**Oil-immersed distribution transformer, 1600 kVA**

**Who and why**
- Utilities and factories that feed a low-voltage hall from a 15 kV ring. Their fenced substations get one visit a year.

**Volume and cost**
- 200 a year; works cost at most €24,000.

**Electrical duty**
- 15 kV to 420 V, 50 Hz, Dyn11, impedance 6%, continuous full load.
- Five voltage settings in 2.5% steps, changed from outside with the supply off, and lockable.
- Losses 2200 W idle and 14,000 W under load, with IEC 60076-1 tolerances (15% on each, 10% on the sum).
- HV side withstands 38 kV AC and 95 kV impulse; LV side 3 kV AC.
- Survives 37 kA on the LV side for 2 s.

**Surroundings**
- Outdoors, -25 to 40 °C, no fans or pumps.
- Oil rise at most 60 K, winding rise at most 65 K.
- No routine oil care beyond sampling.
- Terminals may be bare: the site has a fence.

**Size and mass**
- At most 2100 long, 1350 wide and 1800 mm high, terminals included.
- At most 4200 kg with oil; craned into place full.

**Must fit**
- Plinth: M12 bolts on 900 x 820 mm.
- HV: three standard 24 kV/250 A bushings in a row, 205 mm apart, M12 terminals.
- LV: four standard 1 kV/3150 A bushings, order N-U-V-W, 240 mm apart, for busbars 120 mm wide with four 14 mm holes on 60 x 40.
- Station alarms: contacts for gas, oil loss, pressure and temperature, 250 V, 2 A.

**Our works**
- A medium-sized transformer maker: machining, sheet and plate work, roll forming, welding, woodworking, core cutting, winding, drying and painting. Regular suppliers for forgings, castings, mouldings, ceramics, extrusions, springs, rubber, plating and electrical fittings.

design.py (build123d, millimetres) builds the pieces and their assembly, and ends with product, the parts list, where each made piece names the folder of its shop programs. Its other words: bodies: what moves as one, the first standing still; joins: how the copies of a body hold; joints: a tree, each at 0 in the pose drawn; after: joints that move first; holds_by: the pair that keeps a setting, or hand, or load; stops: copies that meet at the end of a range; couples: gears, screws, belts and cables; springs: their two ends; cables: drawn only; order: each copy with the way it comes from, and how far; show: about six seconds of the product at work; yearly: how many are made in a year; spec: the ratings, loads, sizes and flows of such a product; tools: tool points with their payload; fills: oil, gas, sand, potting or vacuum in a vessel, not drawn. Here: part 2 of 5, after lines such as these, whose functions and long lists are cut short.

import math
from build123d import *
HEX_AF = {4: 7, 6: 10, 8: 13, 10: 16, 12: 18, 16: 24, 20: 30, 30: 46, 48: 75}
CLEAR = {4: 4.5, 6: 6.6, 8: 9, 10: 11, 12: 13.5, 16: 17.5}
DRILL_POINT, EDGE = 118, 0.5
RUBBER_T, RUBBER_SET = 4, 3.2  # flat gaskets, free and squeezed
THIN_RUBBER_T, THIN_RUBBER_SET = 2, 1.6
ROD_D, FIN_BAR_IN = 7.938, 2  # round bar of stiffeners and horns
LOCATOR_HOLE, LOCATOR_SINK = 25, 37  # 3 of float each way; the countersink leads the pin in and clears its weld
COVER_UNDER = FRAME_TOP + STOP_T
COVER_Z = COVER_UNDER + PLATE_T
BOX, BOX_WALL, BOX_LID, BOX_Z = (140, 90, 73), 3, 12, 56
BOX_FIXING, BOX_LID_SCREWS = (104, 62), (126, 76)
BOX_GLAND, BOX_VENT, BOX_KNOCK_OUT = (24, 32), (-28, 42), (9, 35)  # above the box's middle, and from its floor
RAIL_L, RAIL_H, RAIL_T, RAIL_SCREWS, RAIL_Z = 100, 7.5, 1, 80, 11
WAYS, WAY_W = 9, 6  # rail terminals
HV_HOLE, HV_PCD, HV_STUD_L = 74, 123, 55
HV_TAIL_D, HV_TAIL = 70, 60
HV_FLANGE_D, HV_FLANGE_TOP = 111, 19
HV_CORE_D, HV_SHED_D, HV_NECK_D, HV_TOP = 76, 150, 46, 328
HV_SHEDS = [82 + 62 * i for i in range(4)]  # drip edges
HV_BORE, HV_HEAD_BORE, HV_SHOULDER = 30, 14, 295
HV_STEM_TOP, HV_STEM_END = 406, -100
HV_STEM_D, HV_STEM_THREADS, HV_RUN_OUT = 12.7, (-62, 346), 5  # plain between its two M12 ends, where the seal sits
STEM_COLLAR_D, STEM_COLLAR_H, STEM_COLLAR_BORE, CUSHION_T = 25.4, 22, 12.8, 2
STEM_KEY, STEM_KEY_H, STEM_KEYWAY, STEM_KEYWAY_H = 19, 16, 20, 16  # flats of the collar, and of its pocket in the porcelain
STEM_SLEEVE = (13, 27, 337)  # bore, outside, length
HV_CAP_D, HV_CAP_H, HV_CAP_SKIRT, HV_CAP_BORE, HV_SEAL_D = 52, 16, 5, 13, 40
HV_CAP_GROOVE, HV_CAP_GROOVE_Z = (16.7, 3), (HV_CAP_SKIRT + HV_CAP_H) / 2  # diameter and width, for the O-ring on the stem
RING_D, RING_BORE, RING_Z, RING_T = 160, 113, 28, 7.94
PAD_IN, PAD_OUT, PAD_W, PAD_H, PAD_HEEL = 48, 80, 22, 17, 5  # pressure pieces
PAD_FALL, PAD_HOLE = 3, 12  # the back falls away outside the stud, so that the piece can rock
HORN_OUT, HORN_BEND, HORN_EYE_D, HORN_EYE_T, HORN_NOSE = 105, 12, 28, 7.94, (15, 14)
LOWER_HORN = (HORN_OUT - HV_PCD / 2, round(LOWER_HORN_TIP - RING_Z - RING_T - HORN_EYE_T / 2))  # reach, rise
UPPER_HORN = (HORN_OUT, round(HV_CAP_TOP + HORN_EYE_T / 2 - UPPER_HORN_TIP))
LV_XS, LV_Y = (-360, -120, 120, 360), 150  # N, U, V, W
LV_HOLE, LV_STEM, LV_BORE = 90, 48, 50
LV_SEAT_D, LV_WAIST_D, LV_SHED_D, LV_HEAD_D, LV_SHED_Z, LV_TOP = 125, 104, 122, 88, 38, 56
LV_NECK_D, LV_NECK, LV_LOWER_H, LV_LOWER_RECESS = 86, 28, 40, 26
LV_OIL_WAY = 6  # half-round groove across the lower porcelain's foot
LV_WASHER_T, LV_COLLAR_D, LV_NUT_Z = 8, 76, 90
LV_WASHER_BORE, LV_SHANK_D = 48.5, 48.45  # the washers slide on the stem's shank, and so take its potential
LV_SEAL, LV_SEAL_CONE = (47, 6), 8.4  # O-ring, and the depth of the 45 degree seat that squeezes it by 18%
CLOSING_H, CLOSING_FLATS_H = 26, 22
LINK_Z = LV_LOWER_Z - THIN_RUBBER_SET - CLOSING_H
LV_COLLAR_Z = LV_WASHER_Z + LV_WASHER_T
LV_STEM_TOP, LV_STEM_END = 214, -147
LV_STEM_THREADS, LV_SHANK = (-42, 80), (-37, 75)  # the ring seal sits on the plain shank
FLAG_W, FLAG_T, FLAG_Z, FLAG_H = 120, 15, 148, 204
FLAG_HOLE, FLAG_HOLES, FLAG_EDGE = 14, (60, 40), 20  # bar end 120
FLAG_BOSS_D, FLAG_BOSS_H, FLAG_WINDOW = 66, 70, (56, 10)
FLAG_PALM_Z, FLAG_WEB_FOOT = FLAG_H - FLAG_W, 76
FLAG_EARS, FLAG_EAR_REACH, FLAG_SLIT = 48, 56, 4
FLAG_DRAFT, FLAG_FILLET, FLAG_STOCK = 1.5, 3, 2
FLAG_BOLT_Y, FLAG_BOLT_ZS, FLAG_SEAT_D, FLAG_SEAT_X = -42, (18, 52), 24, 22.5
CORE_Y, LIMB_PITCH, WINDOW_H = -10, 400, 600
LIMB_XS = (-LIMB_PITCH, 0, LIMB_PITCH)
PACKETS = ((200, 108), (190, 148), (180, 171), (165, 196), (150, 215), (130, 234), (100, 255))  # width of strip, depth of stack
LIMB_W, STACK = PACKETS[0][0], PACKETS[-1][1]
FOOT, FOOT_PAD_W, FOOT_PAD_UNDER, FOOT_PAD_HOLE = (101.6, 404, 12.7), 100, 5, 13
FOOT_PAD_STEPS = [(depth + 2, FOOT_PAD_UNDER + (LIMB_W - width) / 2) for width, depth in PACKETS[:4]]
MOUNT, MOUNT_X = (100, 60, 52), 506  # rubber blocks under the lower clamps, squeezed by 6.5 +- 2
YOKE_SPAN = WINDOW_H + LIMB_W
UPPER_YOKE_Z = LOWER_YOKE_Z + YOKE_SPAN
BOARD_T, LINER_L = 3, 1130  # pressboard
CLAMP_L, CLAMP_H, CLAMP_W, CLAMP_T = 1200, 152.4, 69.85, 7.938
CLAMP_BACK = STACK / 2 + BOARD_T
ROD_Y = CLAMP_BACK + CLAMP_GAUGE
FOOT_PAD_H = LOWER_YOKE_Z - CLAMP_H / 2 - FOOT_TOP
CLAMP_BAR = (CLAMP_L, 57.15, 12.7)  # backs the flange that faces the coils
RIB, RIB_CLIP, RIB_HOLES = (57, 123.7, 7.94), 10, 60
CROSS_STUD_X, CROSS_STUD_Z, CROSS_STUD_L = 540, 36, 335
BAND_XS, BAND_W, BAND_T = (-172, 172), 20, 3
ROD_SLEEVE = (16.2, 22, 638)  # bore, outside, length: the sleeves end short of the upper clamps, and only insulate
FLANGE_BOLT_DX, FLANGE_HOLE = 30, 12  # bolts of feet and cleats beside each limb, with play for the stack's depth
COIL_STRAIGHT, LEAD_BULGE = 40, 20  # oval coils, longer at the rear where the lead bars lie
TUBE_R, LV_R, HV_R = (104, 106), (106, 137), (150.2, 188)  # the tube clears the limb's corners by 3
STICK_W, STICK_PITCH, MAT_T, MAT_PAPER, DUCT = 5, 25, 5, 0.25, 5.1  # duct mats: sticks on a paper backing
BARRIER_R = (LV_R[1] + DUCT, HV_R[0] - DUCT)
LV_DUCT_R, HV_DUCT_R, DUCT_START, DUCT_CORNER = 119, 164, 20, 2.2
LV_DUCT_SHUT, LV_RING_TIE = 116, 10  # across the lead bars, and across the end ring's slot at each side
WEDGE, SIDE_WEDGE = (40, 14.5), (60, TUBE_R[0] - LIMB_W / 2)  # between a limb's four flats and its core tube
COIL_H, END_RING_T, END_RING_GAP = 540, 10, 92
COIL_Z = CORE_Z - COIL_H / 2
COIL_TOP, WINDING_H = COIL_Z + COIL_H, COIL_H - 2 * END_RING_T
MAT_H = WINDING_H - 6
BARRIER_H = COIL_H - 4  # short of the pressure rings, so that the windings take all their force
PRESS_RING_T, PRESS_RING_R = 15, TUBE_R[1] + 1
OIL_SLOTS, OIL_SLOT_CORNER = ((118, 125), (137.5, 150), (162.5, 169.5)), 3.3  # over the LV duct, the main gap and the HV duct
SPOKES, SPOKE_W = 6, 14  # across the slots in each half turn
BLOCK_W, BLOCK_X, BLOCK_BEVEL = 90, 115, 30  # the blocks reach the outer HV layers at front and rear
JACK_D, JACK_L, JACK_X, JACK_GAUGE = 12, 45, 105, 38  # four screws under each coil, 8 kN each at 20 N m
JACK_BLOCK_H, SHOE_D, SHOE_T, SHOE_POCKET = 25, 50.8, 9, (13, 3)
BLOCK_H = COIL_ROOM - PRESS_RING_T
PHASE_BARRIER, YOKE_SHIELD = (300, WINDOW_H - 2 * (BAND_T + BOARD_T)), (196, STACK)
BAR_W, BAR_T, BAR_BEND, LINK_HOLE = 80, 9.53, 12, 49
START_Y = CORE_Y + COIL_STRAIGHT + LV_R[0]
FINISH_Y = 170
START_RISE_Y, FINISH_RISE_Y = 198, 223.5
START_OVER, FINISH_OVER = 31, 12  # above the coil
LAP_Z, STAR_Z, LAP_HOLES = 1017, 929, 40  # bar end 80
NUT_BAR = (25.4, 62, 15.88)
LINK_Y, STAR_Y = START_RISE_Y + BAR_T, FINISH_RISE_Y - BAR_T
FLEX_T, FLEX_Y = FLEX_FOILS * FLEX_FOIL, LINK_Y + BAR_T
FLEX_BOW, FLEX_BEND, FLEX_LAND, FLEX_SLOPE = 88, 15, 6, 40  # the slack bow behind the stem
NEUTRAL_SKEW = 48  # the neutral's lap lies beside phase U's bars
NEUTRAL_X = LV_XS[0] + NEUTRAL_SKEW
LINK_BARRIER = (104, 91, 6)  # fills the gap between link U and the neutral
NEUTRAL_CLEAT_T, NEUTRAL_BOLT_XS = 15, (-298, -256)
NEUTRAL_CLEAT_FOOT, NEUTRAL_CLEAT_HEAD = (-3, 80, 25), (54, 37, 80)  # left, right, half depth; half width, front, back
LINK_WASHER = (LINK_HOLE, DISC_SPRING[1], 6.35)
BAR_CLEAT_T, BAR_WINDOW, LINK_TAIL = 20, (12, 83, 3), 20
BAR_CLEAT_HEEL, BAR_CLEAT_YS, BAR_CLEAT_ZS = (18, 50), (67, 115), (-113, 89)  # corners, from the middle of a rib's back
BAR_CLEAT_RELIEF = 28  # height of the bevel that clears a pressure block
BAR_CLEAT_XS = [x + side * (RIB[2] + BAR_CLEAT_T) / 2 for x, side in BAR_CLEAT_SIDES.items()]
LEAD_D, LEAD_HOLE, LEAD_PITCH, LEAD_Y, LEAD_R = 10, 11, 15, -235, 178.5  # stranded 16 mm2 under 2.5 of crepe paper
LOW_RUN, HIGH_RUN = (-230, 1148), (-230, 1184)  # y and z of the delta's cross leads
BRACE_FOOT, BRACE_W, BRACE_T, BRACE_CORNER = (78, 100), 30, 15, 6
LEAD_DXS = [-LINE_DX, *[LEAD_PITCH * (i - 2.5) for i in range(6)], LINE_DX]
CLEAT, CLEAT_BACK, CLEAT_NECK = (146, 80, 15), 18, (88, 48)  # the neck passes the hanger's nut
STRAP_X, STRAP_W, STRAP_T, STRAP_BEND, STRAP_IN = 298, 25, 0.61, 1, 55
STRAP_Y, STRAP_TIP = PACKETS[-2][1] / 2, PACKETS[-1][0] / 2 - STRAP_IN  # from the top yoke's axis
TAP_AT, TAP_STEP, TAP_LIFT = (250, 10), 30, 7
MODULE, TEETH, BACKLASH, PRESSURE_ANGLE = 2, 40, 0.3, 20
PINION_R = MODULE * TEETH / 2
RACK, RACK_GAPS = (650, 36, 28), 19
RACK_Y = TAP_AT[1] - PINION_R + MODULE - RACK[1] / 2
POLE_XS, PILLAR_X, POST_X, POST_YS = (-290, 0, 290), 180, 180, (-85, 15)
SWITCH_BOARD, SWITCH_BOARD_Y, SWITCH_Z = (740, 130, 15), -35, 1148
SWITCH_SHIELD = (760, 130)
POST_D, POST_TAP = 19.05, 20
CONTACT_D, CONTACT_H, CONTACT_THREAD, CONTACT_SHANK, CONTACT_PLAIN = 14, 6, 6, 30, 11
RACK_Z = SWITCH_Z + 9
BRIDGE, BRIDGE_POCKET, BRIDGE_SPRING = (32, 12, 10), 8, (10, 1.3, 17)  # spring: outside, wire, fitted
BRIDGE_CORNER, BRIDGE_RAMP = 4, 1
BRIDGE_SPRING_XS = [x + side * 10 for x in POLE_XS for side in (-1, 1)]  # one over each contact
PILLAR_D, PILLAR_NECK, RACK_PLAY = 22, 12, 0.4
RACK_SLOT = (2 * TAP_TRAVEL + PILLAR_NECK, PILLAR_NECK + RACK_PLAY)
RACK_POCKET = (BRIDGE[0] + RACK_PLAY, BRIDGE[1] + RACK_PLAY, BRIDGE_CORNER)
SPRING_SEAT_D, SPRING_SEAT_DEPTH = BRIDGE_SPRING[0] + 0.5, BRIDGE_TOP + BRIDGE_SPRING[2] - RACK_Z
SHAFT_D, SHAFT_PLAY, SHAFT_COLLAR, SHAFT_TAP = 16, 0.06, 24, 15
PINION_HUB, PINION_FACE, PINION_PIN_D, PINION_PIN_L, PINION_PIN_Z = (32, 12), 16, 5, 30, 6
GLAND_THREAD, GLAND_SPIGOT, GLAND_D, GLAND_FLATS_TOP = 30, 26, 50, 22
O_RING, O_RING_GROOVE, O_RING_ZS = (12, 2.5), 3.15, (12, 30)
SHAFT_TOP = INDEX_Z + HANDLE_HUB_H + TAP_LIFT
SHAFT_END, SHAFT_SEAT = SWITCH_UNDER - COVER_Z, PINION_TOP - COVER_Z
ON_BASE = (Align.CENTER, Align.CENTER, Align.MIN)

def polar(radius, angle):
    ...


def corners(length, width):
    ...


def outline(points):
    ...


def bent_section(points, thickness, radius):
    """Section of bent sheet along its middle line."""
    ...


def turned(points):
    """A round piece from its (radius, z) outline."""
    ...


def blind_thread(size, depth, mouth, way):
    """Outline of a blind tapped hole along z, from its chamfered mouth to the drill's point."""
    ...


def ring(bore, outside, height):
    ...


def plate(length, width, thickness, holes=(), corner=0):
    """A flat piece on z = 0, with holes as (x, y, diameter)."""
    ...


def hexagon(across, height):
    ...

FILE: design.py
def make_valve_lever(thread, depth, length, across, body_d, ball, bore, lever):
    """Ball, stem and lever; shut with the lever along -x."""
    with BuildPart() as key:
        Sphere(ball / 2 - 0.05)
        with BuildSketch(Plane.XZ):
            Circle(3.95)
        extrude(amount=body_d / 2 + 16)
        with BuildSketch(Plane.XZ.offset(body_d / 2 + 8.1)):
            with Locations((3.5 - lever / 2, 0)):
                SlotOverall(lever + 7, bore - 1)
        extrude(amount=5)
        with Locations(Plane.YZ):
            Cylinder(bore / 2, ball, mode=Mode.SUBTRACT)
    return key.part


def make_pipe_plug(thread, depth, across):
    head = hexagon(across - 3, 12)
    with BuildPart() as plug:
        add(head)
        with Locations((0, 0, 2 - depth)):
            Cylinder(thread / 2, depth - 2, align=ON_BASE)
        Box(12, 12, 25, align=ON_BASE)
    return plug.part


def make_terminal_box():
    """Floor on z = 0, open toward +z; the cable enters at +x."""
    length, width, depth = BOX[0], BOX[1], BOX[2] - BOX_LID
    with BuildPart() as box:
        with BuildSketch():
            RectangleRounded(length, width, 6)
        extrude(amount=depth)
        with BuildSketch(Plane.XY.offset(BOX_WALL)):
            Rectangle(length - 2 * BOX_WALL, width - 2 * BOX_WALL)
            with Locations(*corners(*BOX_LID_SCREWS)):
                RectangleRounded(12, 12, 3, mode=Mode.SUBTRACT)
        extrude(amount=depth, mode=Mode.SUBTRACT)
        with Locations(*[(x, y, depth) for x, y in corners(*BOX_LID_SCREWS)]):
            Hole(4 / 2, 14)
        with Locations((-RAIL_SCREWS / 2, 0, RAIL_Z), (RAIL_SCREWS / 2, 0, RAIL_Z)):
            Cylinder(6, RAIL_Z - BOX_WALL, align=(Align.CENTER, Align.CENTER, Align.MAX))
            Hole(4 / 2, 9)
        with Locations(*corners(*BOX_FIXING)):
            Hole(CLEAR[4] / 2)
        with Locations(Plane.YZ.offset(length / 2) * Pos(*BOX_GLAND)):
            Cylinder(12, 8, align=(Align.CENTER, Align.CENTER, Align.MAX))
            Hole(16 / 2, 8)
        with BuildSketch(Plane.YZ.offset(-length / 2)):  # knock-out for the outgoing cable
            with Locations(BOX_KNOCK_OUT):
                Circle(14)
                Circle(12, mode=Mode.SUBTRACT)
        extrude(amount=1.5, mode=Mode.SUBTRACT)
        with Locations(Plane.YZ.offset(-length / 2) * Pos(*BOX_VENT)):
            Hole(8 / 2, BOX_WALL)
    return box.part


def make_box_lid():
    with BuildPart() as lid:
        with BuildSketch():
            RectangleRounded(*BOX[:2], 6)
        extrude(amount=BOX_LID)
        fillet(lid.edges().group_by(Axis.Z)[-1], 2.5)
        Box(BOX[0] - 28, BOX[1] - 2 * BOX_WALL, BOX_LID - BOX_WALL, align=ON_BASE, mode=Mode.SUBTRACT)
        with Locations(*[(x, y, BOX_LID) for x, y in corners(*BOX_LID_SCREWS)]):
            CounterBoreHole(CLEAR[4] / 2, 4.3, 4)
    return lid.part


def make_vent_plug():
    return turned([(0, -6), (4, -6), (4, 0), (6, 0), (6, 3), (4, 4), (0, 4)])


def make_din_rail():
    """DIN rail 35 x 7.5."""
    half = [(13.5, 0), (13.5, RAIL_H - RAIL_T), (17.5, RAIL_H - RAIL_T), (17.5, RAIL_H), (12.5, RAIL_H), (12.5, RAIL_T)]
    section = Plane.YZ * outline(half + [(-y, z) for y, z in reversed(half)])
    with BuildPart() as rail:
        extrude(section, RAIL_L / 2, both=True)
        with BuildSketch():
            with GridLocations(25, 0, 4, 1):
                SlotOverall(15, 5.3)
        extrude(amount=RAIL_T, mode=Mode.SUBTRACT)
    return rail.part


def make_terminal_strip():
    """Eight rail terminals and an earth terminal, which bonds the rail and the box; DIN foot, origin on the rail's lips."""
    half = [(17.6, 0), (17.6, -1.1), (16, -1.1), (17, -3), (21, -3), (21, 22), (12, 34)]
    section = Plane.YZ * outline(half + [(-y, z) for y, z in reversed(half)])
    with BuildPart() as strip:
        extrude(section, WAYS * WAY_W / 2, both=True)
        with Locations((0, 0, 34)), GridLocations(WAY_W, 14, WAYS, 2):
            Hole(2, 8)
    return strip.part


# ================================================================ HV bushing
def make_hv_porcelain():
    core, tip, neck = HV_CORE_D / 2, HV_SHED_D / 2, HV_NECK_D / 2
    with BuildPart() as porcelain:
        with BuildSketch(Plane.XZ):
            with BuildLine():
                Polyline((neck - 2, HV_TOP), (HV_HEAD_BORE / 2, HV_TOP), (HV_HEAD_BORE / 2, HV_SHOULDER), (HV_BORE / 2, HV_SHOULDER),
                         (HV_BORE / 2, -HV_TAIL), (HV_TAIL_D / 2 - 4, -HV_TAIL), (HV_TAIL_D / 2, 4 - HV_TAIL), (HV_TAIL_D / 2, RUBBER_SET),
                         (HV_FLANGE_D / 2, RUBBER_SET), (HV_FLANGE_D / 2, HV_FLANGE_TOP), (core + 5, HV_FLANGE_TOP))
                last = (core, HV_FLANGE_TOP + 5)
                RadiusArc((core + 5, HV_FLANGE_TOP), last, 5)
                for z in HV_SHEDS:  # hollow underside, round drip edge, sloping back
                    Line(last, (core, z - 1))
                    RadiusArc((core, z - 1), (core + 6, z + 5), 6)
                    Line((core + 6, z + 5), (tip - 4, z))
                    ThreePointArc((tip - 4, z), (tip, z + 4), (tip - 3, z + 9))
                    if z < HV_SHEDS[-1]:
                        last = (core, z + 30)
                        Line((tip - 3, z + 9), (core + 6, z + 21))
                        RadiusArc((core + 6, z + 21), last, 10)
                    else:  # the top shed sweeps up into the neck
                        Line((tip - 3, z + 9), (core + 2, z + 21))
                        RadiusArc((core + 2, z + 21), (neck, z + 46), 27)
                        Polyline((neck, z + 46), (neck, HV_TOP - 2), (neck - 2, HV_TOP))
            make_face()
        revolve(axis=Axis.Z)
        with BuildSketch(Plane.XY.offset(HV_SHOULDER)):  # two flats in the head key the stem's collar
            Circle(HV_BORE / 2 + 1)
            Rectangle(HV_NECK_D, STEM_KEYWAY, mode=Mode.SUBTRACT)
        extrude(amount=-STEM_KEYWAY_H)
    return porcelain.part


def make_hv_gasket():
    return ring(HV_TAIL_D + 0.5, HV_FLANGE_D, RUBBER_T)


def make_hv_seal():
    return ring(HV_STEM_D, HV_SEAL_D, RUBBER_T)


def hv_stem_outline():
    body, low, high = HV_STEM_D / 2, HV_STEM_THREADS[0] + HV_RUN_OUT, HV_STEM_THREADS[1] - HV_RUN_OUT
    return [(4.8, HV_STEM_END), (6, HV_STEM_END + 1.2), (6, low), (body, low + 1), (body, high - 1), (6, high), (6, HV_STEM_TOP - 1.2), (4.8, HV_STEM_TOP)]


def make_hv_stem():
    return turned([(0, HV_STEM_END), *hv_stem_outline(), (0, HV_STEM_TOP)])


def stem_collar_blank():
    bore, radius = STEM_COLLAR_BORE / 2, STEM_COLLAR_D / 2
    return turned([(bore, 0), (radius, 0), (radius, STEM_COLLAR_H - EDGE), (radius - EDGE, STEM_COLLAR_H), (bore, STEM_COLLAR_H)])


def make_stem_collar():
    """Brazed on the stem; it draws up under the porcelain's head, and its flats keep the stem from turning."""
    return spanner_flats(stem_collar_blank(), STEM_KEY, STEM_COLLAR_H - STEM_KEY_H, STEM_COLLAR_H)


def make_stem_sleeve():
    """Paper tube that centres the stem and insulates it where it passes the cover."""
    return ring(*STEM_SLEEVE)


def make_stem_cushion():
    """Pressboard between the collar and the porcelain."""
    return plate(STEM_COLLAR_D, STEM_KEY, CUSHION_T, [(0, 0, HV_CAP_BORE)], corner=6)


def make_hv_cap():
    bore, skirt, radius = HV_CAP_BORE / 2, HV_NECK_D / 2 + 1, HV_CAP_D / 2
    floor, (low, high) = HV_CAP_GROOVE[0] / 2, (HV_CAP_GROOVE_Z + side * HV_CAP_GROOVE[1] / 2 for side in (-1, 1))
    body = turned([(bore, HV_CAP_SKIRT), (skirt, HV_CAP_SKIRT), (skirt, 0), (radius - EDGE, 0), (radius, EDGE), (radius, HV_CAP_H), (bore, HV_CAP_H),
                   (bore, high), (floor, high), (floor, low), (bore, low)])
    with BuildPart() as cap:
        add(body)
        fillet(cap.edges().filter_by(GeomType.CIRCLE).group_by(Axis.Z)[-1].sort_by(SortBy.RADIUS)[-1], 5)
    return cap.part


def make_clamp_ring():
    with BuildPart() as clamp:
        with BuildSketch():
            Circle(RING_D / 2)
            Circle(RING_BORE / 2, mode=Mode.SUBTRACT)
            with PolarLocations(HV_PCD / 2 - 5, 4):
                SlotCenterToCenter(10, CLEAR[10], mode=Mode.SUBTRACT)
        extrude(amount=RING_T)
    return clamp.part


def pressure_section():
    inner, outer, step = (r - HV_PCD / 2 for r in (PAD_IN, PAD_OUT, HV_FLANGE_D / 2 + 2))
    nose, heel = HV_FLANGE_TOP - RING_Z, outer - PAD_HEEL
    return [(inner, 0), (inner, nose), (step, nose), (step, -PAD_H), (heel, -PAD_H), (heel, -RING_Z), (outer, -RING_Z), (outer, -PAD_FALL), (0, 0)]


def make_pressure_piece():
    """Origin on the stud under the clamp ring. It rocks on its heel, so the nose follows the porcelain's flange and 13 N m sets the squeeze."""
    section = Plane.XZ * outline(pressure_section())
    with BuildPart() as piece:
        extrude(section, PAD_W / 2, both=True)
        Hole(PAD_HOLE / 2)
    return piece.part


def make_horn_eye():
    """The horn is welded to its flat nose."""
    with BuildPart() as eye:
        with BuildSketch():
            Circle(HORN_EYE_D / 2)
            Rectangle(*HORN_NOSE, align=(Align.MIN, Align.CENTER))
            Circle(12.5 / 2, mode=Mode.SUBTRACT)
        extrude(amount=HORN_EYE_T)
    return eye.part


def horn(reach, rise):
    """From the nose of its eye along +x, then along +z."""
    with BuildPart() as wire:
        with BuildLine(Plane.XZ):
            FilletPolyline((HORN_NOSE[0], 0), (reach, 0), (reach, rise), radius=HORN_BEND)
        with BuildSketch(Plane.YZ.offset(HORN_NOSE[0])):
            Circle(ROD_D / 2)
        sweep()
    return wire.part


def make_lower_horn():
    return horn(*LOWER_HORN)


def make_upper_horn():
    return horn(*UPPER_HORN)


# ================================================================ LV bushing
def make_lv_porcelain():
    seat, waist, shed = LV_SEAT_D / 2, LV_WAIST_D / 2, LV_SHED_D / 2
    with BuildPart() as porcelain:
        with BuildSketch(Plane.XZ):
            with BuildLine():
                Polyline((shed - 1, LV_SHED_Z + 5), (LV_HEAD_D / 2 + 2, LV_TOP), (LV_BORE / 2, LV_TOP), (LV_BORE / 2, -LV_NECK), (LV_NECK_D / 2, -LV_NECK),
                         (LV_NECK_D / 2, RUBBER_SET), (seat, RUBBER_SET), (seat, 8), (waist, LV_SHED_Z - 5))
                RadiusArc((waist, LV_SHED_Z - 5), (waist + 4, LV_SHED_Z), 4)
                Line((waist + 4, LV_SHED_Z), (shed - 3, LV_SHED_Z))
                ThreePointArc((shed - 3, LV_SHED_Z), (shed, LV_SHED_Z + 2), (shed - 1, LV_SHED_Z + 5))
            make_face()
        revolve(axis=Axis.Z)
    return porcelain.part


def make_lv_lower_porcelain():
    """The groove across its foot lets the air out of the bushing's inner chamber, and the oil in."""
    floor = LV_LOWER_H - LV_LOWER_RECESS
    cup = turned([(LV_BORE / 2, 0), (LV_WAIST_D / 2, 0), (LV_SEAT_D / 2, floor), (LV_SEAT_D / 2, LV_LOWER_H),
                  (LV_HOLE / 2, LV_LOWER_H), (LV_HOLE / 2, floor), (LV_BORE / 2, floor)])
    with BuildPart() as porcelain:
        add(cup)
        with BuildSketch(Plane.YZ):
            Circle(LV_OIL_WAY / 2)
        extrude(amount=LV_SEAT_D / 2, both=True, mode=Mode.SUBTRACT)
    return porcelain.part


def make_lv_flange_gasket():
    return ring(LV_NECK_D + 0.5, LV_SEAT_D, RUBBER_T)


def make_lv_inner_gasket():
    return ring(LV_NECK_D + 0.5, LV_SEAT_D, THIN_RUBBER_T)


def make_lv_flat_gasket():
    return ring(LV_STEM + 0.9, LV_HEAD_D, THIN_RUBBER_T)


def make_lv_washer():
    return turned([(LV_WASHER_BORE / 2, 0), (LV_HEAD_D / 2, 0), (LV_HEAD_D / 2, 2), (LV_COLLAR_D / 2, LV_WASHER_T), (LV_WASHER_BORE / 2, LV_WASHER_T)])


def make_lv_collar():
    """The upper washer: its cone wedges the ring seal onto the stem and the lower washer, and its rim limits the squeeze."""
    bore, height = LV_WASHER_BORE / 2, LV_NUT_Z - LV_COLLAR_Z
    return turned([(bore, LV_SEAL_CONE), (bore + LV_SEAL_CONE, 0), (LV_COLLAR_D / 2, 0),
                   (LV_COLLAR_D / 2, height - 1), (LV_COLLAR_D / 2 - 1, height), (bore, height)])


def lv_stem_outline():
    radius, shank, (low, high) = LV_STEM / 2, LV_SHANK_D / 2, LV_SHANK
    return [(radius - 2, LV_STEM_END), (radius, LV_STEM_END + 2), (radius, low), (shank, low + 1), (shank, high - 1), (radius, high),
            (radius, LV_STEM_TOP - 2), (radius - 2, LV_STEM_TOP)]


def make_lv_stem():
    return turned([(0, LV_STEM_END), *lv_stem_outline(), (0, LV_STEM_TOP)])


def spanner_flats(blank, across, start, end):
    """Two flats square to y, from z = start to end."""
    with BuildPart() as piece:
        add(blank)
        with BuildSketch(Plane.XY.offset(start)):
            with GridLocations(0, 2 * across, 1, 2):
                Rectangle(across, across)
        extrude(amount=end - start, mode=Mode.SUBTRACT)
    return piece.part


def make_closing_piece():
    """Screwed and sweated onto the stem; its tinned face takes the current from the flexible."""
    bore, radius = LV_STEM / 2, LV_HEAD_D / 2
    blank = turned([(bore, EDGE), (bore + EDGE, 0), (radius - EDGE, 0), (radius, EDGE), (radius, CLOSING_H - EDGE), (radius - EDGE, CLOSING_H), (bore, CLOSING_H)])
    return spanner_flats(blank, HEX_AF[LV_STEM], 0, CLOSING_FLATS_H)


def flag_casting():
    """Boss, ears and palm, drafted from the parting on y = 0, with stock on the boss's foot."""
    half, ear, fall = FLAG_W / 2, FLAG_EARS / 2, FLAG_EAR_REACH * math.tan(math.radians(FLAG_DRAFT))
    foot = -FLAG_STOCK - fall
    ears = outline([(-ear - fall, 0), (-ear, -FLAG_EAR_REACH), (ear, -FLAG_EAR_REACH), (ear + fall, 0)])
    ends = outline([(0, foot), (FLAG_EAR_REACH, -FLAG_STOCK), (FLAG_EAR_REACH, FLAG_BOSS_H - fall),
                    (0, FLAG_BOSS_H), (-FLAG_EAR_REACH, FLAG_BOSS_H - fall), (-FLAG_EAR_REACH, -FLAG_STOCK)])
    edge = [(FLAG_WEB_FOOT / 2 + foot * (half - FLAG_WEB_FOOT / 2) / FLAG_PALM_Z, foot), (half, FLAG_PALM_Z), (half, FLAG_H)]
    blade = outline(edge + [(-x, z) for x, z in reversed(edge)])
    with BuildPart() as casting:
        with BuildSketch(Plane.XY.offset(foot)) as boss:
            Circle(FLAG_BOSS_D / 2)
            add(ears)
            Rectangle(FLAG_BOSS_D + 2 * FLAG_FILLET, FLAG_T)
            fillet(boss.vertices().filter_by_position(Axis.X, -FLAG_BOSS_D / 2, FLAG_BOSS_D / 2), FLAG_FILLET)
        extrude(amount=FLAG_BOSS_H - foot)
        extrude(Plane.YZ * ends, half, both=True, mode=Mode.INTERSECT)
        with BuildSketch(Plane.XZ) as palm:
            add(blade)
            fillet(palm.vertices().filter_by_position(Axis.Y, FLAG_PALM_Z, FLAG_H), 5)
            with Locations((0, FLAG_BOSS_H)):
                RectangleRounded(FLAG_WINDOW[0], 2 * FLAG_WINDOW[1], 6, mode=Mode.SUBTRACT)
        extrude(amount=FLAG_T / 2, both=True, taper=FLAG_DRAFT)
    return casting.part


def make_flag():
    """Slit boss M48 x 3 under a palm for bar end 120."""
    casting = flag_casting()
    with BuildPart() as flag:
        add(casting)
        split(bisect_by=Plane.XY)
        with Locations(Plane.YX):
            CounterSinkHole(LV_STEM / 2, LV_STEM / 2 + EDGE, FLAG_BOSS_H + 1, 90)
        Box(FLAG_SLIT, FLAG_EAR_REACH, FLAG_BOSS_H, align=(Align.CENTER, Align.MAX, Align.MIN), mode=Mode.SUBTRACT)
        with Locations(*[Plane.XZ * Pos(x, z) for x, z in FLAG_HOLE_PLACES]):
            Hole(FLAG_HOLE / 2)
        with Locations(*[Pos(side * FLAG_SEAT_X, FLAG_BOLT_Y, z) * Rot(0, side * 90, 0) for side in (-1, 1) for z in FLAG_BOLT_ZS]):
            Cylinder(FLAG_SEAT_D / 2, FLAG_T, align=ON_BASE, mode=Mode.SUBTRACT)
            Hole(CLEAR[10] / 2, FLAG_SEAT_X)
    return flag.part


# ================================================================ core and clamps
def stacked(strip):
    """Packets of mitred strips, lying square to z; strip gives the outline for half a width."""
    packets = [(outline(strip(width / 2)), depth) for width, depth in PACKETS]  # every mitre is drawn at the middle step of its lap
    with BuildPart() as stack:
        for sheet, depth in packets:
            extrude(sheet, depth / 2, both=True)
    return stack.part


def make_yoke():
    """Its window side is +y, notched for the centre limb."""
    return stacked(lambda h: [(-LIMB_PITCH - h, -h), (LIMB_PITCH + h, -h), (LIMB_PITCH - h, h), (h, h), (0, 0), (-h, h), (h - LIMB_PITCH, h)])


def make_top_yoke():
    """The earth strap lies between its sheets, behind the packet that the rear clamp presses."""
    yoke = make_yoke()
    with BuildPart() as top:
        add(yoke)
        with Locations((STRAP_X, -STRAP_TIP, STRAP_Y)):  # a pocket for sheets that part round the strap
            Box(STRAP_W, STRAP_IN, STRAP_T, align=(Align.CENTER, Align.MAX, Align.MIN), mode=Mode.SUBTRACT)
    return top.part


def make_outer_limb():
    """Its window side is -x."""
    return stacked(lambda h: [(h, -YOKE_SPAN / 2 - h), (h, YOKE_SPAN / 2 + h), (-h, YOKE_SPAN / 2 - h), (-h, h - YOKE_SPAN / 2)])


def make_centre_limb():
    end = YOKE_SPAN / 2
    return stacked(lambda h: [(0, -end), (h, h - end), (h, end - h), (0, end), (-h, end - h), (-h, h - end)])


def make_yoke_clamp():
    """Channel along x with its back on y = 0, open toward +y; the coils lie toward -z."""
    with BuildPart() as clamp:
        with BuildSketch(Plane.YZ):
            Rectangle(CLAMP_W, CLAMP_H, align=(Align.MIN, Align.CENTER))
            with Locations((CLAMP_T, 0)):
                Rectangle(CLAMP_W, CLAMP_H - 2 * CLAMP_T, align=(Align.MIN, Align.CENTER), mode=Mode.SUBTRACT)
        extrude(amount=CLAMP_L / 2, both=True)
        for side, gauge, diameter, xs in FLANGE_HOLES:
            with Locations(*[(x, gauge, side * (CLAMP_H - CLAMP_T) / 2) for x in xs]):
                Hole(diameter / 2, CLAMP_T)
        with Locations(Plane.XZ), GridLocations(2 * CROSS_STUD_X, 2 * CROSS_STUD_Z, 2, 2):
            Hole(CLEAR[16] / 2)
    return clamp.part


def make_clamp_bar():
    """Welded along the clamp's back and flange; it seats the tie nuts and is tapped for the jack screws."""
    return plate(*CLAMP_BAR, [(*at, CLEAR[16]) for at in BAR_TIES] + [(*at, JACK_D) for at in BAR_JACKS])


def make_clamp_rib():
    """Ties the clamp bar to the other flange; origin on its back, level with the clamp's middle."""
    with BuildPart() as rib:
        with BuildSketch() as blank:
            with Locations((0, CLAMP_BAR[2] / 2)):
                Rectangle(*RIB[:2], align=(Align.MIN, Align.CENTER))
            chamfer(blank.vertices().group_by(Axis.X)[0], RIB_CLIP)
            with Locations(*RIB_BOLTS):
                Circle(CLEAR[8] / 2, mode=Mode.SUBTRACT)
        extrude(amount=RIB[2])
    return rib.part


def make_clamp_liner():
    return plate(LINER_L, round(CLAMP_H), BOARD_T, [(x, z, 16.5) for x, z in corners(2 * CROSS_STUD_X, 2 * CROSS_STUD_Z)], corner=5)


def make_yoke_band():
    """Resin glass tape, wound through the window at 7 kN; it draws the middle of both clamps onto the yoke."""
    half = [(PACKETS[0][1] / 2, -LIMB_W / 2), (CLAMP_BACK + CLAMP_W, -CLAMP_H / 2), (CLAMP_BACK + CLAMP_W, CLAMP_H / 2), (PACKETS[0][1] / 2, LIMB_W / 2)]
    inside = outline(half + [(-x, -y) for x, y in half])  # its first turn is a pressboard strip over the edges
    section = offset(inside, BAND_T) - inside
    with BuildPart() as band:
        extrude(section, BAND_W / 2, both=True)
    return band.part


def make_core_mount():
    """Four carry the active part over the skids, and take up the error in the tank's depth."""
    return plate(*MOUNT)


def foot_holes(diameter):
    return [(x, y, diameter) for x, y in FOOT_BOLTS] + [(x, y, LOCATOR_HOLE) for x, y in LOCATORS]


def make_foot():
    blank = plate(*FOOT, foot_holes(10))
    with BuildPart() as foot:
        add(blank)
        with Locations(*[Pos(x, y) * FLIP for x, y in LOCATORS]):
            CounterSinkHole(LOCATOR_HOLE / 2, LOCATOR_SINK / 2, counter_sink_angle=90)
    return foot.part


def make_foot_pad():
    """Stepped to carry the four widest packets of the yoke."""
    blank = plate(FOOT_PAD_W, FOOT[1], FOOT_PAD_H, foot_holes(FOOT_PAD_HOLE))
    with BuildPart() as pad:
        add(blank)
        for length, floor in FOOT_PAD_STEPS:
            with Locations((0, 0, floor)):
                Box(FOOT[0], length, FOOT_PAD_H, align=ON_BASE, mode=Mode.SUBTRACT)
    return pad.part


def make_rod_sleeve():
    return ring(*ROD_SLEEVE)


def strap_line():
    leg = STRAP_Y + STRAP_T / 2 - ROD_Y
    return [(15, STRAP_T / 2), (leg, STRAP_T / 2), (leg, STRAP_TIP - CLAMP_H / 2)]


def make_core_earth_strap():
    """Origin at its bolt on the rear clamp; the leg goes down between the yoke's packets."""
    section = Plane.YZ * bent_section(strap_line(), STRAP_T, STRAP_BEND)
    with BuildPart() as strap:
        extrude(section, STRAP_W / 2, both=True)
        Hole(CLEAR[10] / 2)
    return strap.part


# ================================================================ coils
def oval(radius, bulge):
    with BuildSketch() as sketch:
        with Locations((0, bulge / 2)):
            SlotCenterToCenter(2 * COIL_STRAIGHT + bulge, 2 * radius, rotation=90)
    return sketch.sketch


def oval_band(inside, outside, bulge=LEAD_BULGE):
    return oval(outside, bulge) - oval(inside, bulge)


def mat_backing(radius):
    return oval_band(radius, radius + MAT_PAPER)


def lv_duct():
    """Open all round the winding, but for the lead bars."""
    band = oval_band(LV_DUCT_R, LV_DUCT_R + DUCT)
    with BuildSketch() as sketch:
        add(band)
        Rectangle(LV_DUCT_SHUT, 2 * LV_R[1], align=(Align.CENTER, Align.MIN), mode=Mode.SUBTRACT)
    return sketch.sketch


def hv_ducts():
    """Round the winding's front and rear ends."""
    band = oval_band(HV_DUCT_R, HV_DUCT_R + DUCT)
    with BuildSketch() as sketch:
        add(band)
        with Locations((0, LEAD_BULGE / 2)):
            Rectangle(2 * HV_R[1], 2 * (COIL_STRAIGHT + DUCT_START) + LEAD_BULGE, mode=Mode.SUBTRACT)
    return sketch.sketch

def oval_tube(radii, bulge, height):
    section = oval_band(*radii, bulge)
    with BuildPart() as tube:
        extrude(section, height)
    return tube.part


def make_core_tube():
    return oval_tube(TUBE_R, 0, COIL_H)


def make_barrier():
    return oval_tube(BARRIER_R, LEAD_BULGE, BARRIER_H)


def make_lv_winding():
    section = oval(LV_R[1], LEAD_BULGE) - oval(LV_R[0], 0) - lv_duct()
    backing = mat_backing(LV_DUCT_R)
    with BuildPart() as winding:
        extrude(section, WINDING_H)
        extrude(backing, MAT_H, mode=Mode.SUBTRACT)
        with BuildSketch():
            with Locations((0, START_Y - CORE_Y - BAR_T / 2), (0, FINISH_Y - CORE_Y + 1.5 * BAR_T)):  # beds of the start and finish bars
                Rectangle(BAR_W, 3 * BAR_T)
        extrude(amount=WINDING_H, mode=Mode.SUBTRACT)
    return winding.part


def slotted_ring(section, ducts):
    """Packs a winding's end level with the core tube, and leaves its ducts open."""
    with BuildPart() as end_ring:
        extrude(section, END_RING_T)
        with BuildSketch() as slots:
            add(ducts)
            fillet(slots.edges().filter_by(lambda edge: edge.length < 2 * DUCT).vertices(), DUCT_CORNER)
        extrude(amount=END_RING_T, mode=Mode.SUBTRACT)
    return end_ring.part


def make_lv_end_ring():
    """Covers the foil's edges; open at the rear, so that it goes on past the welded bars."""
    slots = lv_duct() - Pos(0, LEAD_BULGE / 2) * Rectangle(2 * LV_R[1], LV_RING_TIE)
    blank = slotted_ring(oval(LV_R[1], LEAD_BULGE) - oval(LV_R[0], 0), slots)
    with BuildPart() as end_ring:
        add(blank)
        with BuildSketch():
            Rectangle(END_RING_GAP, 2 * HV_R[1], align=(Align.CENTER, Align.MIN))
        extrude(amount=END_RING_T, mode=Mode.SUBTRACT)
    return end_ring.part


def make_hv_winding():
    section, backing = oval_band(*HV_R) - hv_ducts(), mat_backing(HV_DUCT_R)
    with BuildPart() as winding:
        extrude(section, WINDING_H)
        extrude(backing, MAT_H, mode=Mode.SUBTRACT)
    return winding.part


def lead_exit(dx):
    return dx, -COIL_STRAIGHT - math.sqrt(LEAD_R ** 2 - dx ** 2)


def make_end_ring():
    blank = slotted_ring(oval_band(*HV_R), hv_ducts())
    with BuildPart() as end_ring:
        add(blank)
        with Locations(*[lead_exit(dx) for dx in LEAD_DXS]):
            Hole(LEAD_HOLE / 2)
    return end_ring.part


def duct_mat(radius, duct, height):
    """One turn of paper, with sticks along the duct that stand so close that the next layer stays round."""
    backing = mat_backing(radius)
    runs = [(edge, math.ceil(round(edge.length) / STICK_PITCH)) for edge in (oval(radius + DUCT / 2, LEAD_BULGE).wire() & duct).edges()]
    places = [(edge, (i + 0.5) / count) for edge, count in runs for i in range(count)]
    with BuildPart() as mat:
        with BuildSketch():
            add(backing)
            with Locations(*[Pos(edge @ share) * Rot(0, 0, edge.tangent_angle_at(share)) for edge, share in places]):
                Rectangle(STICK_W, MAT_T)
        extrude(amount=height)
    return mat.part


def make_lv_duct_mat():
    return duct_mat(LV_DUCT_R, lv_duct(), MAT_H)


def make_inner_gap_mat():
    return duct_mat(LV_R[1], oval_band(LV_R[1], BARRIER_R[0]), BARRIER_H)


def make_outer_gap_mat():
    return duct_mat(BARRIER_R[1], oval_band(BARRIER_R[1], HV_R[0]), BARRIER_H)


def make_hv_duct_mat():
    return duct_mat(HV_DUCT_R, hv_ducts(), MAT_H)


def make_pressure_ring():
    """Presses both windings all round; its spokes carry the load across the oil slots, and its gap passes the lead bars."""
    section, bands = oval(HV_R[1], LEAD_BULGE) - oval(PRESS_RING_R, 0), [oval_band(*radii) for radii in OIL_SLOTS]
    with BuildPart() as press_ring:
        with BuildSketch():
            add(section)
            Rectangle(END_RING_GAP, 2 * HV_R[1], align=(Align.CENTER, Align.MIN), mode=Mode.SUBTRACT)
        extrude(amount=PRESS_RING_T)
        with BuildSketch() as slots:
            add(bands)
            Rectangle(END_RING_GAP + 2 * SPOKE_W, 2 * HV_R[1], align=(Align.CENTER, Align.MIN), mode=Mode.SUBTRACT)
            with Locations((0, LEAD_BULGE / 2)):
                Rectangle(2 * HV_R[1], SPOKE_W, mode=Mode.SUBTRACT)
            for y, start in ((COIL_STRAIGHT + LEAD_BULGE, 0), (-COIL_STRAIGHT, 180)):
                with Locations((0, y)), PolarLocations(HV_R[1] / 2, SPOKES, start + 90 / SPOKES, 180):
                    Rectangle(HV_R[1], SPOKE_W, mode=Mode.SUBTRACT)
            fillet(slots.edges().filter_by(GeomType.LINE).filter_by(lambda edge: edge.length < SPOKE_W).vertices(), OIL_SLOT_CORNER)
        extrude(amount=PRESS_RING_T, mode=Mode.SUBTRACT)
        with Locations(*[lead_exit(dx) for dx in LEAD_DXS]):
            Hole(LEAD_HOLE / 2)
    return press_ring.part


def wedge(width, thickness):
    """Its back lies on y = 0; the bevelled end leads it in."""
    section = Plane.YZ * outline([(0, 0), (thickness, thickness), (thickness, COIL_H), (0, COIL_H)])
    with BuildPart() as strip:
        extrude(section, width / 2, both=True)
    return strip.part


def make_core_wedge():
    return wedge(*WEDGE)


def make_side_wedge():
    return wedge(*SIDE_WEDGE)


def make_pressure_block():
    """Between a top ring and an upper clamp; the bevel on its overhanging end clears the star bar's nuts."""
    half, fall = BLOCK_W / 2, BLOCK_H * math.tan(math.radians(BLOCK_BEVEL))
    side = Plane.YZ * outline([(-half, 0), (half, 0), (half - fall, BLOCK_H), (-half, BLOCK_H)])
    with BuildPart() as block:
        extrude(side, half, both=True)
    return block.part


def make_jack_block():
    return plate(BLOCK_W, BLOCK_W, JACK_BLOCK_H)


def make_jack_shoe():
    """Spreads a jack screw's force over its block; the pocket keeps it on the screw's tip."""
    radius, pocket, depth = SHOE_D / 2, SHOE_POCKET[0] / 2, SHOE_POCKET[1]
    return turned([(0, depth), (pocket, depth), (pocket, 0), (radius - EDGE, 0), (radius, EDGE), (radius, SHOE_T), (0, SHOE_T)])


def make_phase_barrier():
    return plate(*PHASE_BARRIER, BOARD_T, corner=10)


def make_yoke_shield():
    """Covers the yoke in a window, opposite the ends of the HV windings."""
    return plate(*YOKE_SHIELD, BOARD_T, corner=10)


# ================================================================ bars and leads
def lead_line(y_in, y_out, over, top):
    """Up through the winding, out over the coil and up behind the clamp; origin on the coil's foot."""
    half, level = BAR_T / 2, COIL_H + over + BAR_T / 2
    return [(y_in + half, 0), (y_in + half, level), (y_out + half, level), (y_out + half, top - COIL_Z)]


START_LINE = lead_line(START_Y, START_RISE_Y, START_OVER, LAP_Z + BAR_W / 2)
FINISH_LINE = lead_line(FINISH_Y, FINISH_RISE_Y, FINISH_OVER, STAR_Z + BAR_W / 2)


def make_start_bar():
    section = Plane.YZ * bent_section(START_LINE, BAR_T, BAR_BEND)
    with BuildPart() as bar:
        extrude(section, BAR_W / 2, both=True)
        with Locations(Plane.XZ * Pos(0, LAP_Z - COIL_Z)), GridLocations(LAP_HOLES, LAP_HOLES, 2, 2):
            Hole(CLEAR[12] / 2)
    return bar.part


def make_finish_bar():
    """Its lap stands to the left, clear of the start bar."""
    section = Plane.YZ * bent_section(FINISH_LINE, BAR_T, BAR_BEND)
    with BuildPart() as bar:
        extrude(section, BAR_W / 2, both=True)
        with BuildSketch(Plane.XZ.offset(-FINISH_RISE_Y)):
            with Locations((-BAR_W, STAR_Z - COIL_Z)):
                Rectangle(BAR_W, BAR_W)
                with GridLocations(LAP_HOLES, LAP_HOLES, 2, 2):
                    Circle(CLEAR[12] / 2, mode=Mode.SUBTRACT)
        extrude(amount=-BAR_T)
    return bar.part


def busbar(laps, reach=()):
    """A straight bar along x with a bolted lap at each of these places; it may reach on through a cleat."""
    ends = [*reach, min(laps) - BAR_W / 2, max(laps) + BAR_W / 2]
    with BuildPart() as bar:
        with BuildSketch():
            with Locations((min(ends), 0)):
                Rectangle(max(ends) - min(ends), BAR_W, align=(Align.MIN, Align.CENTER))
            with Locations(*sorted({(lap + x, y) for lap in laps for x, y in corners(LAP_HOLES, LAP_HOLES)})):
                Circle(CLEAR[12] / 2, mode=Mode.SUBTRACT)
        extrude(amount=BAR_T)
    return bar.part


STAR_LAPS = [*[x - BAR_W for x in LIMB_XS], NEUTRAL_X]


def make_link_u():
    return busbar([0, LV_XS[1] - LIMB_XS[0]])


def make_link_v():
    return busbar([0, LV_XS[2] - LIMB_XS[1]])


def make_link_w():
    return busbar([0, LV_XS[3] - LIMB_XS[2]], [BAR_CLEAT_XS[2] - LINK_TAIL - LIMB_XS[2]])


def make_star_bar():
    return busbar(STAR_LAPS)


def flexible(line, lap_z, skew):
    """Foils along a line in (y, z), from a bushing's stem to a lap that lies aside by skew; origin on the stem, on top of the foot."""
    half, rim, back = BAR_W / 2, LINK_WASHER[1] / 2, FLEX_BOW + FLEX_T
    section = Plane.YZ * bent_section([(-rim, -FLEX_T / 2), *line, (line[-1][0], lap_z - half)], FLEX_T, FLEX_BEND)
    with BuildPart() as pack:
        extrude(section, BAR_W + skew, both=True)
        with BuildSketch():
            Rectangle(BAR_W, 2 * rim)
            with Locations((skew, 0)):
                Rectangle(BAR_W, 2 * back)
        extrude(amount=lap_z - half, mode=Mode.INTERSECT)
        Hole(LINK_HOLE / 2)
        with Locations(Plane.XZ * Pos(skew, lap_z)), GridLocations(LAP_HOLES, LAP_HOLES, 2, 2):
            Hole(CLEAR[12] / 2)
    return pack.part


def make_phase_flexible():
    """Loose foils in a slack bow behind the stem."""
    face, level = FLEX_Y + FLEX_T / 2 - LV_Y, LAP_Z - COVER_Z - LINK_Z
    land = level + BAR_W / 2 + FLEX_LAND
    return flexible([(FLEX_BOW, -FLEX_T / 2), (FLEX_BOW, land + FLEX_SLOPE), (face, land)], level, 0)


def make_neutral_flexible():
    """Straight and solid from its lap up through the cleat; the foils are loose only from there round the bend."""
    return flexible([(FINISH_RISE_Y + FLEX_T / 2 - LV_Y, -FLEX_T / 2)], STAR_Z - COVER_Z - LINK_Z, NEUTRAL_SKEW)


def make_link_barrier():
    """Stands on the star bar, shut in by link U, the neutral and its cleat."""
    return plate(*LINK_BARRIER, corner=5)


def make_neutral_cleat():
    """Origin on the rear clamp's line of holes, in front of the closed window that holds the neutral off link U and the wall."""
    (left, right, heel), (half, neck, back) = NEUTRAL_CLEAT_FOOT, NEUTRAL_CLEAT_HEAD
    with BuildPart() as cleat:
        with BuildSketch() as blank:
            Polygon((left, -heel), (right, -heel), (right, heel), (half, heel), (half, back), (-half, back), (-half, neck), (left, neck), align=None)
            fillet(blank.vertices(), BRACE_CORNER)
            with Locations((0, FINISH_RISE_Y + FLEX_T / 2 - ROD_YS[0])):
                RectangleRounded(*BAR_WINDOW, rotation=90, mode=Mode.SUBTRACT)
            with Locations(*[(x - NEUTRAL_X, 0) for x in NEUTRAL_BOLT_XS]):
                Circle(CLEAR[10] / 2, mode=Mode.SUBTRACT)
        extrude(amount=NEUTRAL_CLEAT_T)
    return cleat.part


def make_link_washer():
    """Non-magnetic; it spreads the disc spring's force over the flexible's foot."""
    return ring(*LINK_WASHER)


NUT_BAR_HOLES = (-LAP_HOLES / 2, LAP_HOLES / 2)


def make_nut_bar():
    """Takes two lap bolts on the clamp's side of the bars, where no spanner can hold a nut."""
    return plate(*NUT_BAR, [(0, y, 12) for y in NUT_BAR_HOLES])


def make_bar_cleat():
    """Bolted to a rib, whose origin it shares. A link and the star bar pass through its closed windows, which take a fault's forces every way."""
    (heel, half), (front, back), (bottom, top) = BAR_CLEAT_HEEL, BAR_CLEAT_YS, BAR_CLEAT_ZS
    rib_y, toe = CORE_Y + CLAMP_BACK + CLAMP_T, front + BAR_CLEAT_RELIEF * math.tan(math.radians(BLOCK_BEVEL))
    with BuildPart() as cleat:
        with BuildSketch() as blank:
            Polygon((heel, -half), (front, -half), (front, bottom + BAR_CLEAT_RELIEF), (toe, bottom), (back, bottom),
                    (back, top), (front, top), (front, half), (heel, half), align=None)
            fillet(blank.vertices(), BRACE_CORNER)
            with Locations(*[(y + BAR_T / 2 - rib_y, z - UPPER_YOKE_Z) for y, z in ((LINK_Y, LAP_Z), (STAR_Y, STAR_Z))]):
                RectangleRounded(*BAR_WINDOW, mode=Mode.SUBTRACT)
            with Locations(*RIB_BOLTS):
                Circle(CLEAR[8] / 2, mode=Mode.SUBTRACT)
        extrude(amount=BAR_CLEAT_T)
    return cleat.part


def make_lead_cleat():
    """Origin between its two bolts."""
    wing, neck = CLEAT[0] / 2, CLEAT_NECK[0] / 2
    half = [(wing, CLEAT_BACK - CLEAT[1]), (wing, CLEAT_BACK - CLEAT_NECK[1]), (neck, CLEAT_BACK - CLEAT_NECK[1]), (neck, CLEAT_BACK)]
    with BuildPart() as cleat:
        with BuildSketch() as blank:
            Polygon(*half, *[(-x, y) for x, y in reversed(half)], align=None)
            fillet(blank.vertices(), BRACE_CORNER)
            with GridLocations(2 * FLANGE_BOLT_DX, 0, 2, 1):
                Circle(CLEAR[10] / 2, mode=Mode.SUBTRACT)
            with Locations(*[(x, LEAD_Y - CORE_Y + ROD_Y) for x in LEAD_DXS]):
                Circle(LEAD_HOLE / 2, mode=Mode.SUBTRACT)
        extrude(amount=CLEAT[2])
    return cleat.part


def make_lead_brace():
    """Bolted to a rib, whose origin it shares; its arm holds the delta's two cross leads."""
    middle = CORE_Y - CLAMP_BACK - CLAMP_T - HIGH_RUN[0]
    front, back, heel = middle + BRACE_W / 2, middle - BRACE_W / 2, middle + BRACE_W / 2 - BRACE_FOOT[0]
    half, top = BRACE_FOOT[1] / 2, HIGH_RUN[1] - UPPER_YOKE_Z + BRACE_W / 2
    with BuildPart() as brace:
        with BuildSketch() as blank:
            Polygon((heel, -half), (front, -half), (front, top), (back, top), (back, half), (heel, half), align=None)
            fillet(blank.vertices(), BRACE_CORNER)
            with Locations(*RIB_BOLTS):
                Circle(CLEAR[8] / 2, mode=Mode.SUBTRACT)
            with Locations(*[(middle, z - UPPER_YOKE_Z) for _, z in (LOW_RUN, HIGH_RUN)]):
                Circle(LEAD_HOLE / 2, mode=Mode.SUBTRACT)
        extrude(amount=BRACE_T)
    return brace.part


# ================================================================ tap switch
def make_switch_post():
    radius, height = POST_D / 2, COVER_UNDER - SWITCH_Z
    return turned([(0, height), (radius, height), (radius, EDGE), (radius - EDGE, 0), *blind_thread(8, POST_TAP, 0, 1)])


def make_switch_board():
    holes = [(x, RACK_Y, CONTACT_THREAD + 0.2) for x in CONTACT_XS] + [(x, y, CLEAR[8]) for x, y in POSTS]
    holes += [(side * PILLAR_X, RACK_Y, CLEAR[6]) for side in (-1, 1)] + [(*TAP_AT, SHAFT_D + 0.5)]
    return plate(*SWITCH_BOARD, [(x, y - SWITCH_BOARD_Y, d) for x, y, d in holes], corner=10)


def make_switch_shield():
    """Covers the top yoke under the bare tap terminals."""
    return plate(*SWITCH_SHIELD, BOARD_T, corner=10)


def make_fixed_contact():
    """The tap lead's lug is bolted between two nuts on its shank."""
    head, shank = CONTACT_D / 2, CONTACT_THREAD / 2
    return turned([(0, CONTACT_H), (0, -CONTACT_SHANK), (shank - 0.8, -CONTACT_SHANK), (shank, 0.8 - CONTACT_SHANK), (shank, 0),
                   (head, 0), (head, CONTACT_H - 1), (head - 1, CONTACT_H)])


def make_bridge():
    with BuildPart() as bridge:
        with BuildSketch():
            RectangleRounded(*BRIDGE[:2], BRIDGE_CORNER)
        extrude(amount=BRIDGE[2])
        chamfer(bridge.edges().group_by(Axis.Z)[0], BRIDGE_RAMP)
    return bridge.part


def make_bridge_spring():
    outside, wire, length = BRIDGE_SPRING
    return ring(outside - 2 * wire, outside, length)


def make_rack():
    pitch, slope = math.pi * MODULE, math.tan(math.radians(PRESSURE_ANGLE))
    mouth, floor = pitch / 4 + MODULE * slope, pitch / 4 - 1.25 * MODULE * slope
    with BuildPart() as rack:
        Box(*RACK, align=ON_BASE)
        with BuildSketch():
            with Locations((TAP_AT[0], RACK[1] / 2)), GridLocations(pitch, 0, RACK_GAPS, 1):
                Polygon((-mouth, 0), (-floor, -2.25 * MODULE), (floor, -2.25 * MODULE), (mouth, 0), align=None)
            with GridLocations(2 * PILLAR_X, 0, 2, 1):  # the slots' ends are the stops
                SlotOverall(*RACK_SLOT)
        extrude(amount=RACK[2], mode=Mode.SUBTRACT)
        with BuildSketch():
            with Locations(*[(x, 0) for x in POLE_XS]):
                RectangleRounded(*RACK_POCKET)
        extrude(amount=BRIDGE_POCKET, mode=Mode.SUBTRACT)
        with Locations(*[(x, 0) for x in BRIDGE_SPRING_XS]):
            Hole(SPRING_SEAT_D / 2, SPRING_SEAT_DEPTH)
    return rack.part


def make_guide_pillar():
    seat = RACK_Z - SWITCH_Z
    top = seat + RACK[2] + RACK_PLAY
    return turned([(CLEAR[6] / 2, 0), (PILLAR_D / 2, 0), (PILLAR_D / 2, seat), (PILLAR_NECK / 2, seat), (PILLAR_NECK / 2, top), (CLEAR[6] / 2, top)])


def pinion_blank():
    bore, hub, rim, top = SHAFT_D / 2, PINION_HUB[0] / 2, PINION_R + MODULE, PINION_HUB[1] + PINION_FACE
    return turned([(bore, EDGE), (bore + EDGE, 0), (hub - EDGE, 0), (hub, EDGE), (hub, PINION_HUB[1]), (rim, PINION_HUB[1]),
                   (rim, top), (bore + EDGE, top), (bore, top - EDGE)])


def make_pinion():
    base = PINION_R * math.cos(math.radians(PRESSURE_ANGLE))
    root, tip = PINION_R - 1.25 * MODULE, PINION_R + 1.25 * MODULE

    def involute(radius):
        roll = math.acos(base / radius)
        return math.degrees(math.tan(roll) - roll)

    half = math.degrees((math.pi * MODULE / 2 - BACKLASH) / (2 * PINION_R)) + involute(PINION_R)
    flank = [polar(r, half - involute(r)) for r in (base + (tip - base) * i / 4 for i in range(5))]
    with BuildSketch() as tooth:
        with BuildLine():
            Polyline((root - 1, 0), polar(root - 1, half), flank[0])
            Spline(*flank)
            Line(flank[-1], (flank[-1][0], 0))
            mirror(about=Plane.XZ)
        make_face()
    blank = pinion_blank()
    with BuildPart() as pinion:
        add(blank)
        with BuildSketch(Plane.XY.offset(PINION_HUB[1])):
            Circle(tip + MODULE)
            Circle(root, mode=Mode.SUBTRACT)
            with PolarLocations(0, TEETH):
                add(tooth.sketch, mode=Mode.SUBTRACT)
        extrude(amount=PINION_FACE, mode=Mode.SUBTRACT)
        with Locations(Plane.XZ * Pos(0, PINION_PIN_Z)):
            Hole(PINION_PIN_D / 2)
    return pinion.part


def tap_shaft_blank():
    radius, collar = (SHAFT_D - SHAFT_PLAY) / 2, SHAFT_COLLAR / 2
    grooves = [(r, z + side * O_RING_GROOVE / 2) for z in O_RING_ZS for side, r in ((-1, radius), (-1, O_RING[0] / 2), (1, O_RING[0] / 2), (1, radius))]
    return turned([(0, SHAFT_END), (radius - 1, SHAFT_END), (radius, SHAFT_END + 1), (radius, SHAFT_SEAT), (collar, SHAFT_SEAT),
                   (collar, -GLAND_SPIGOT), (radius, -GLAND_SPIGOT), *grooves,
                   (radius, SHAFT_TOP - 2), (radius - 1, SHAFT_TOP), *blind_thread(6, SHAFT_TAP, SHAFT_TOP, -1)])
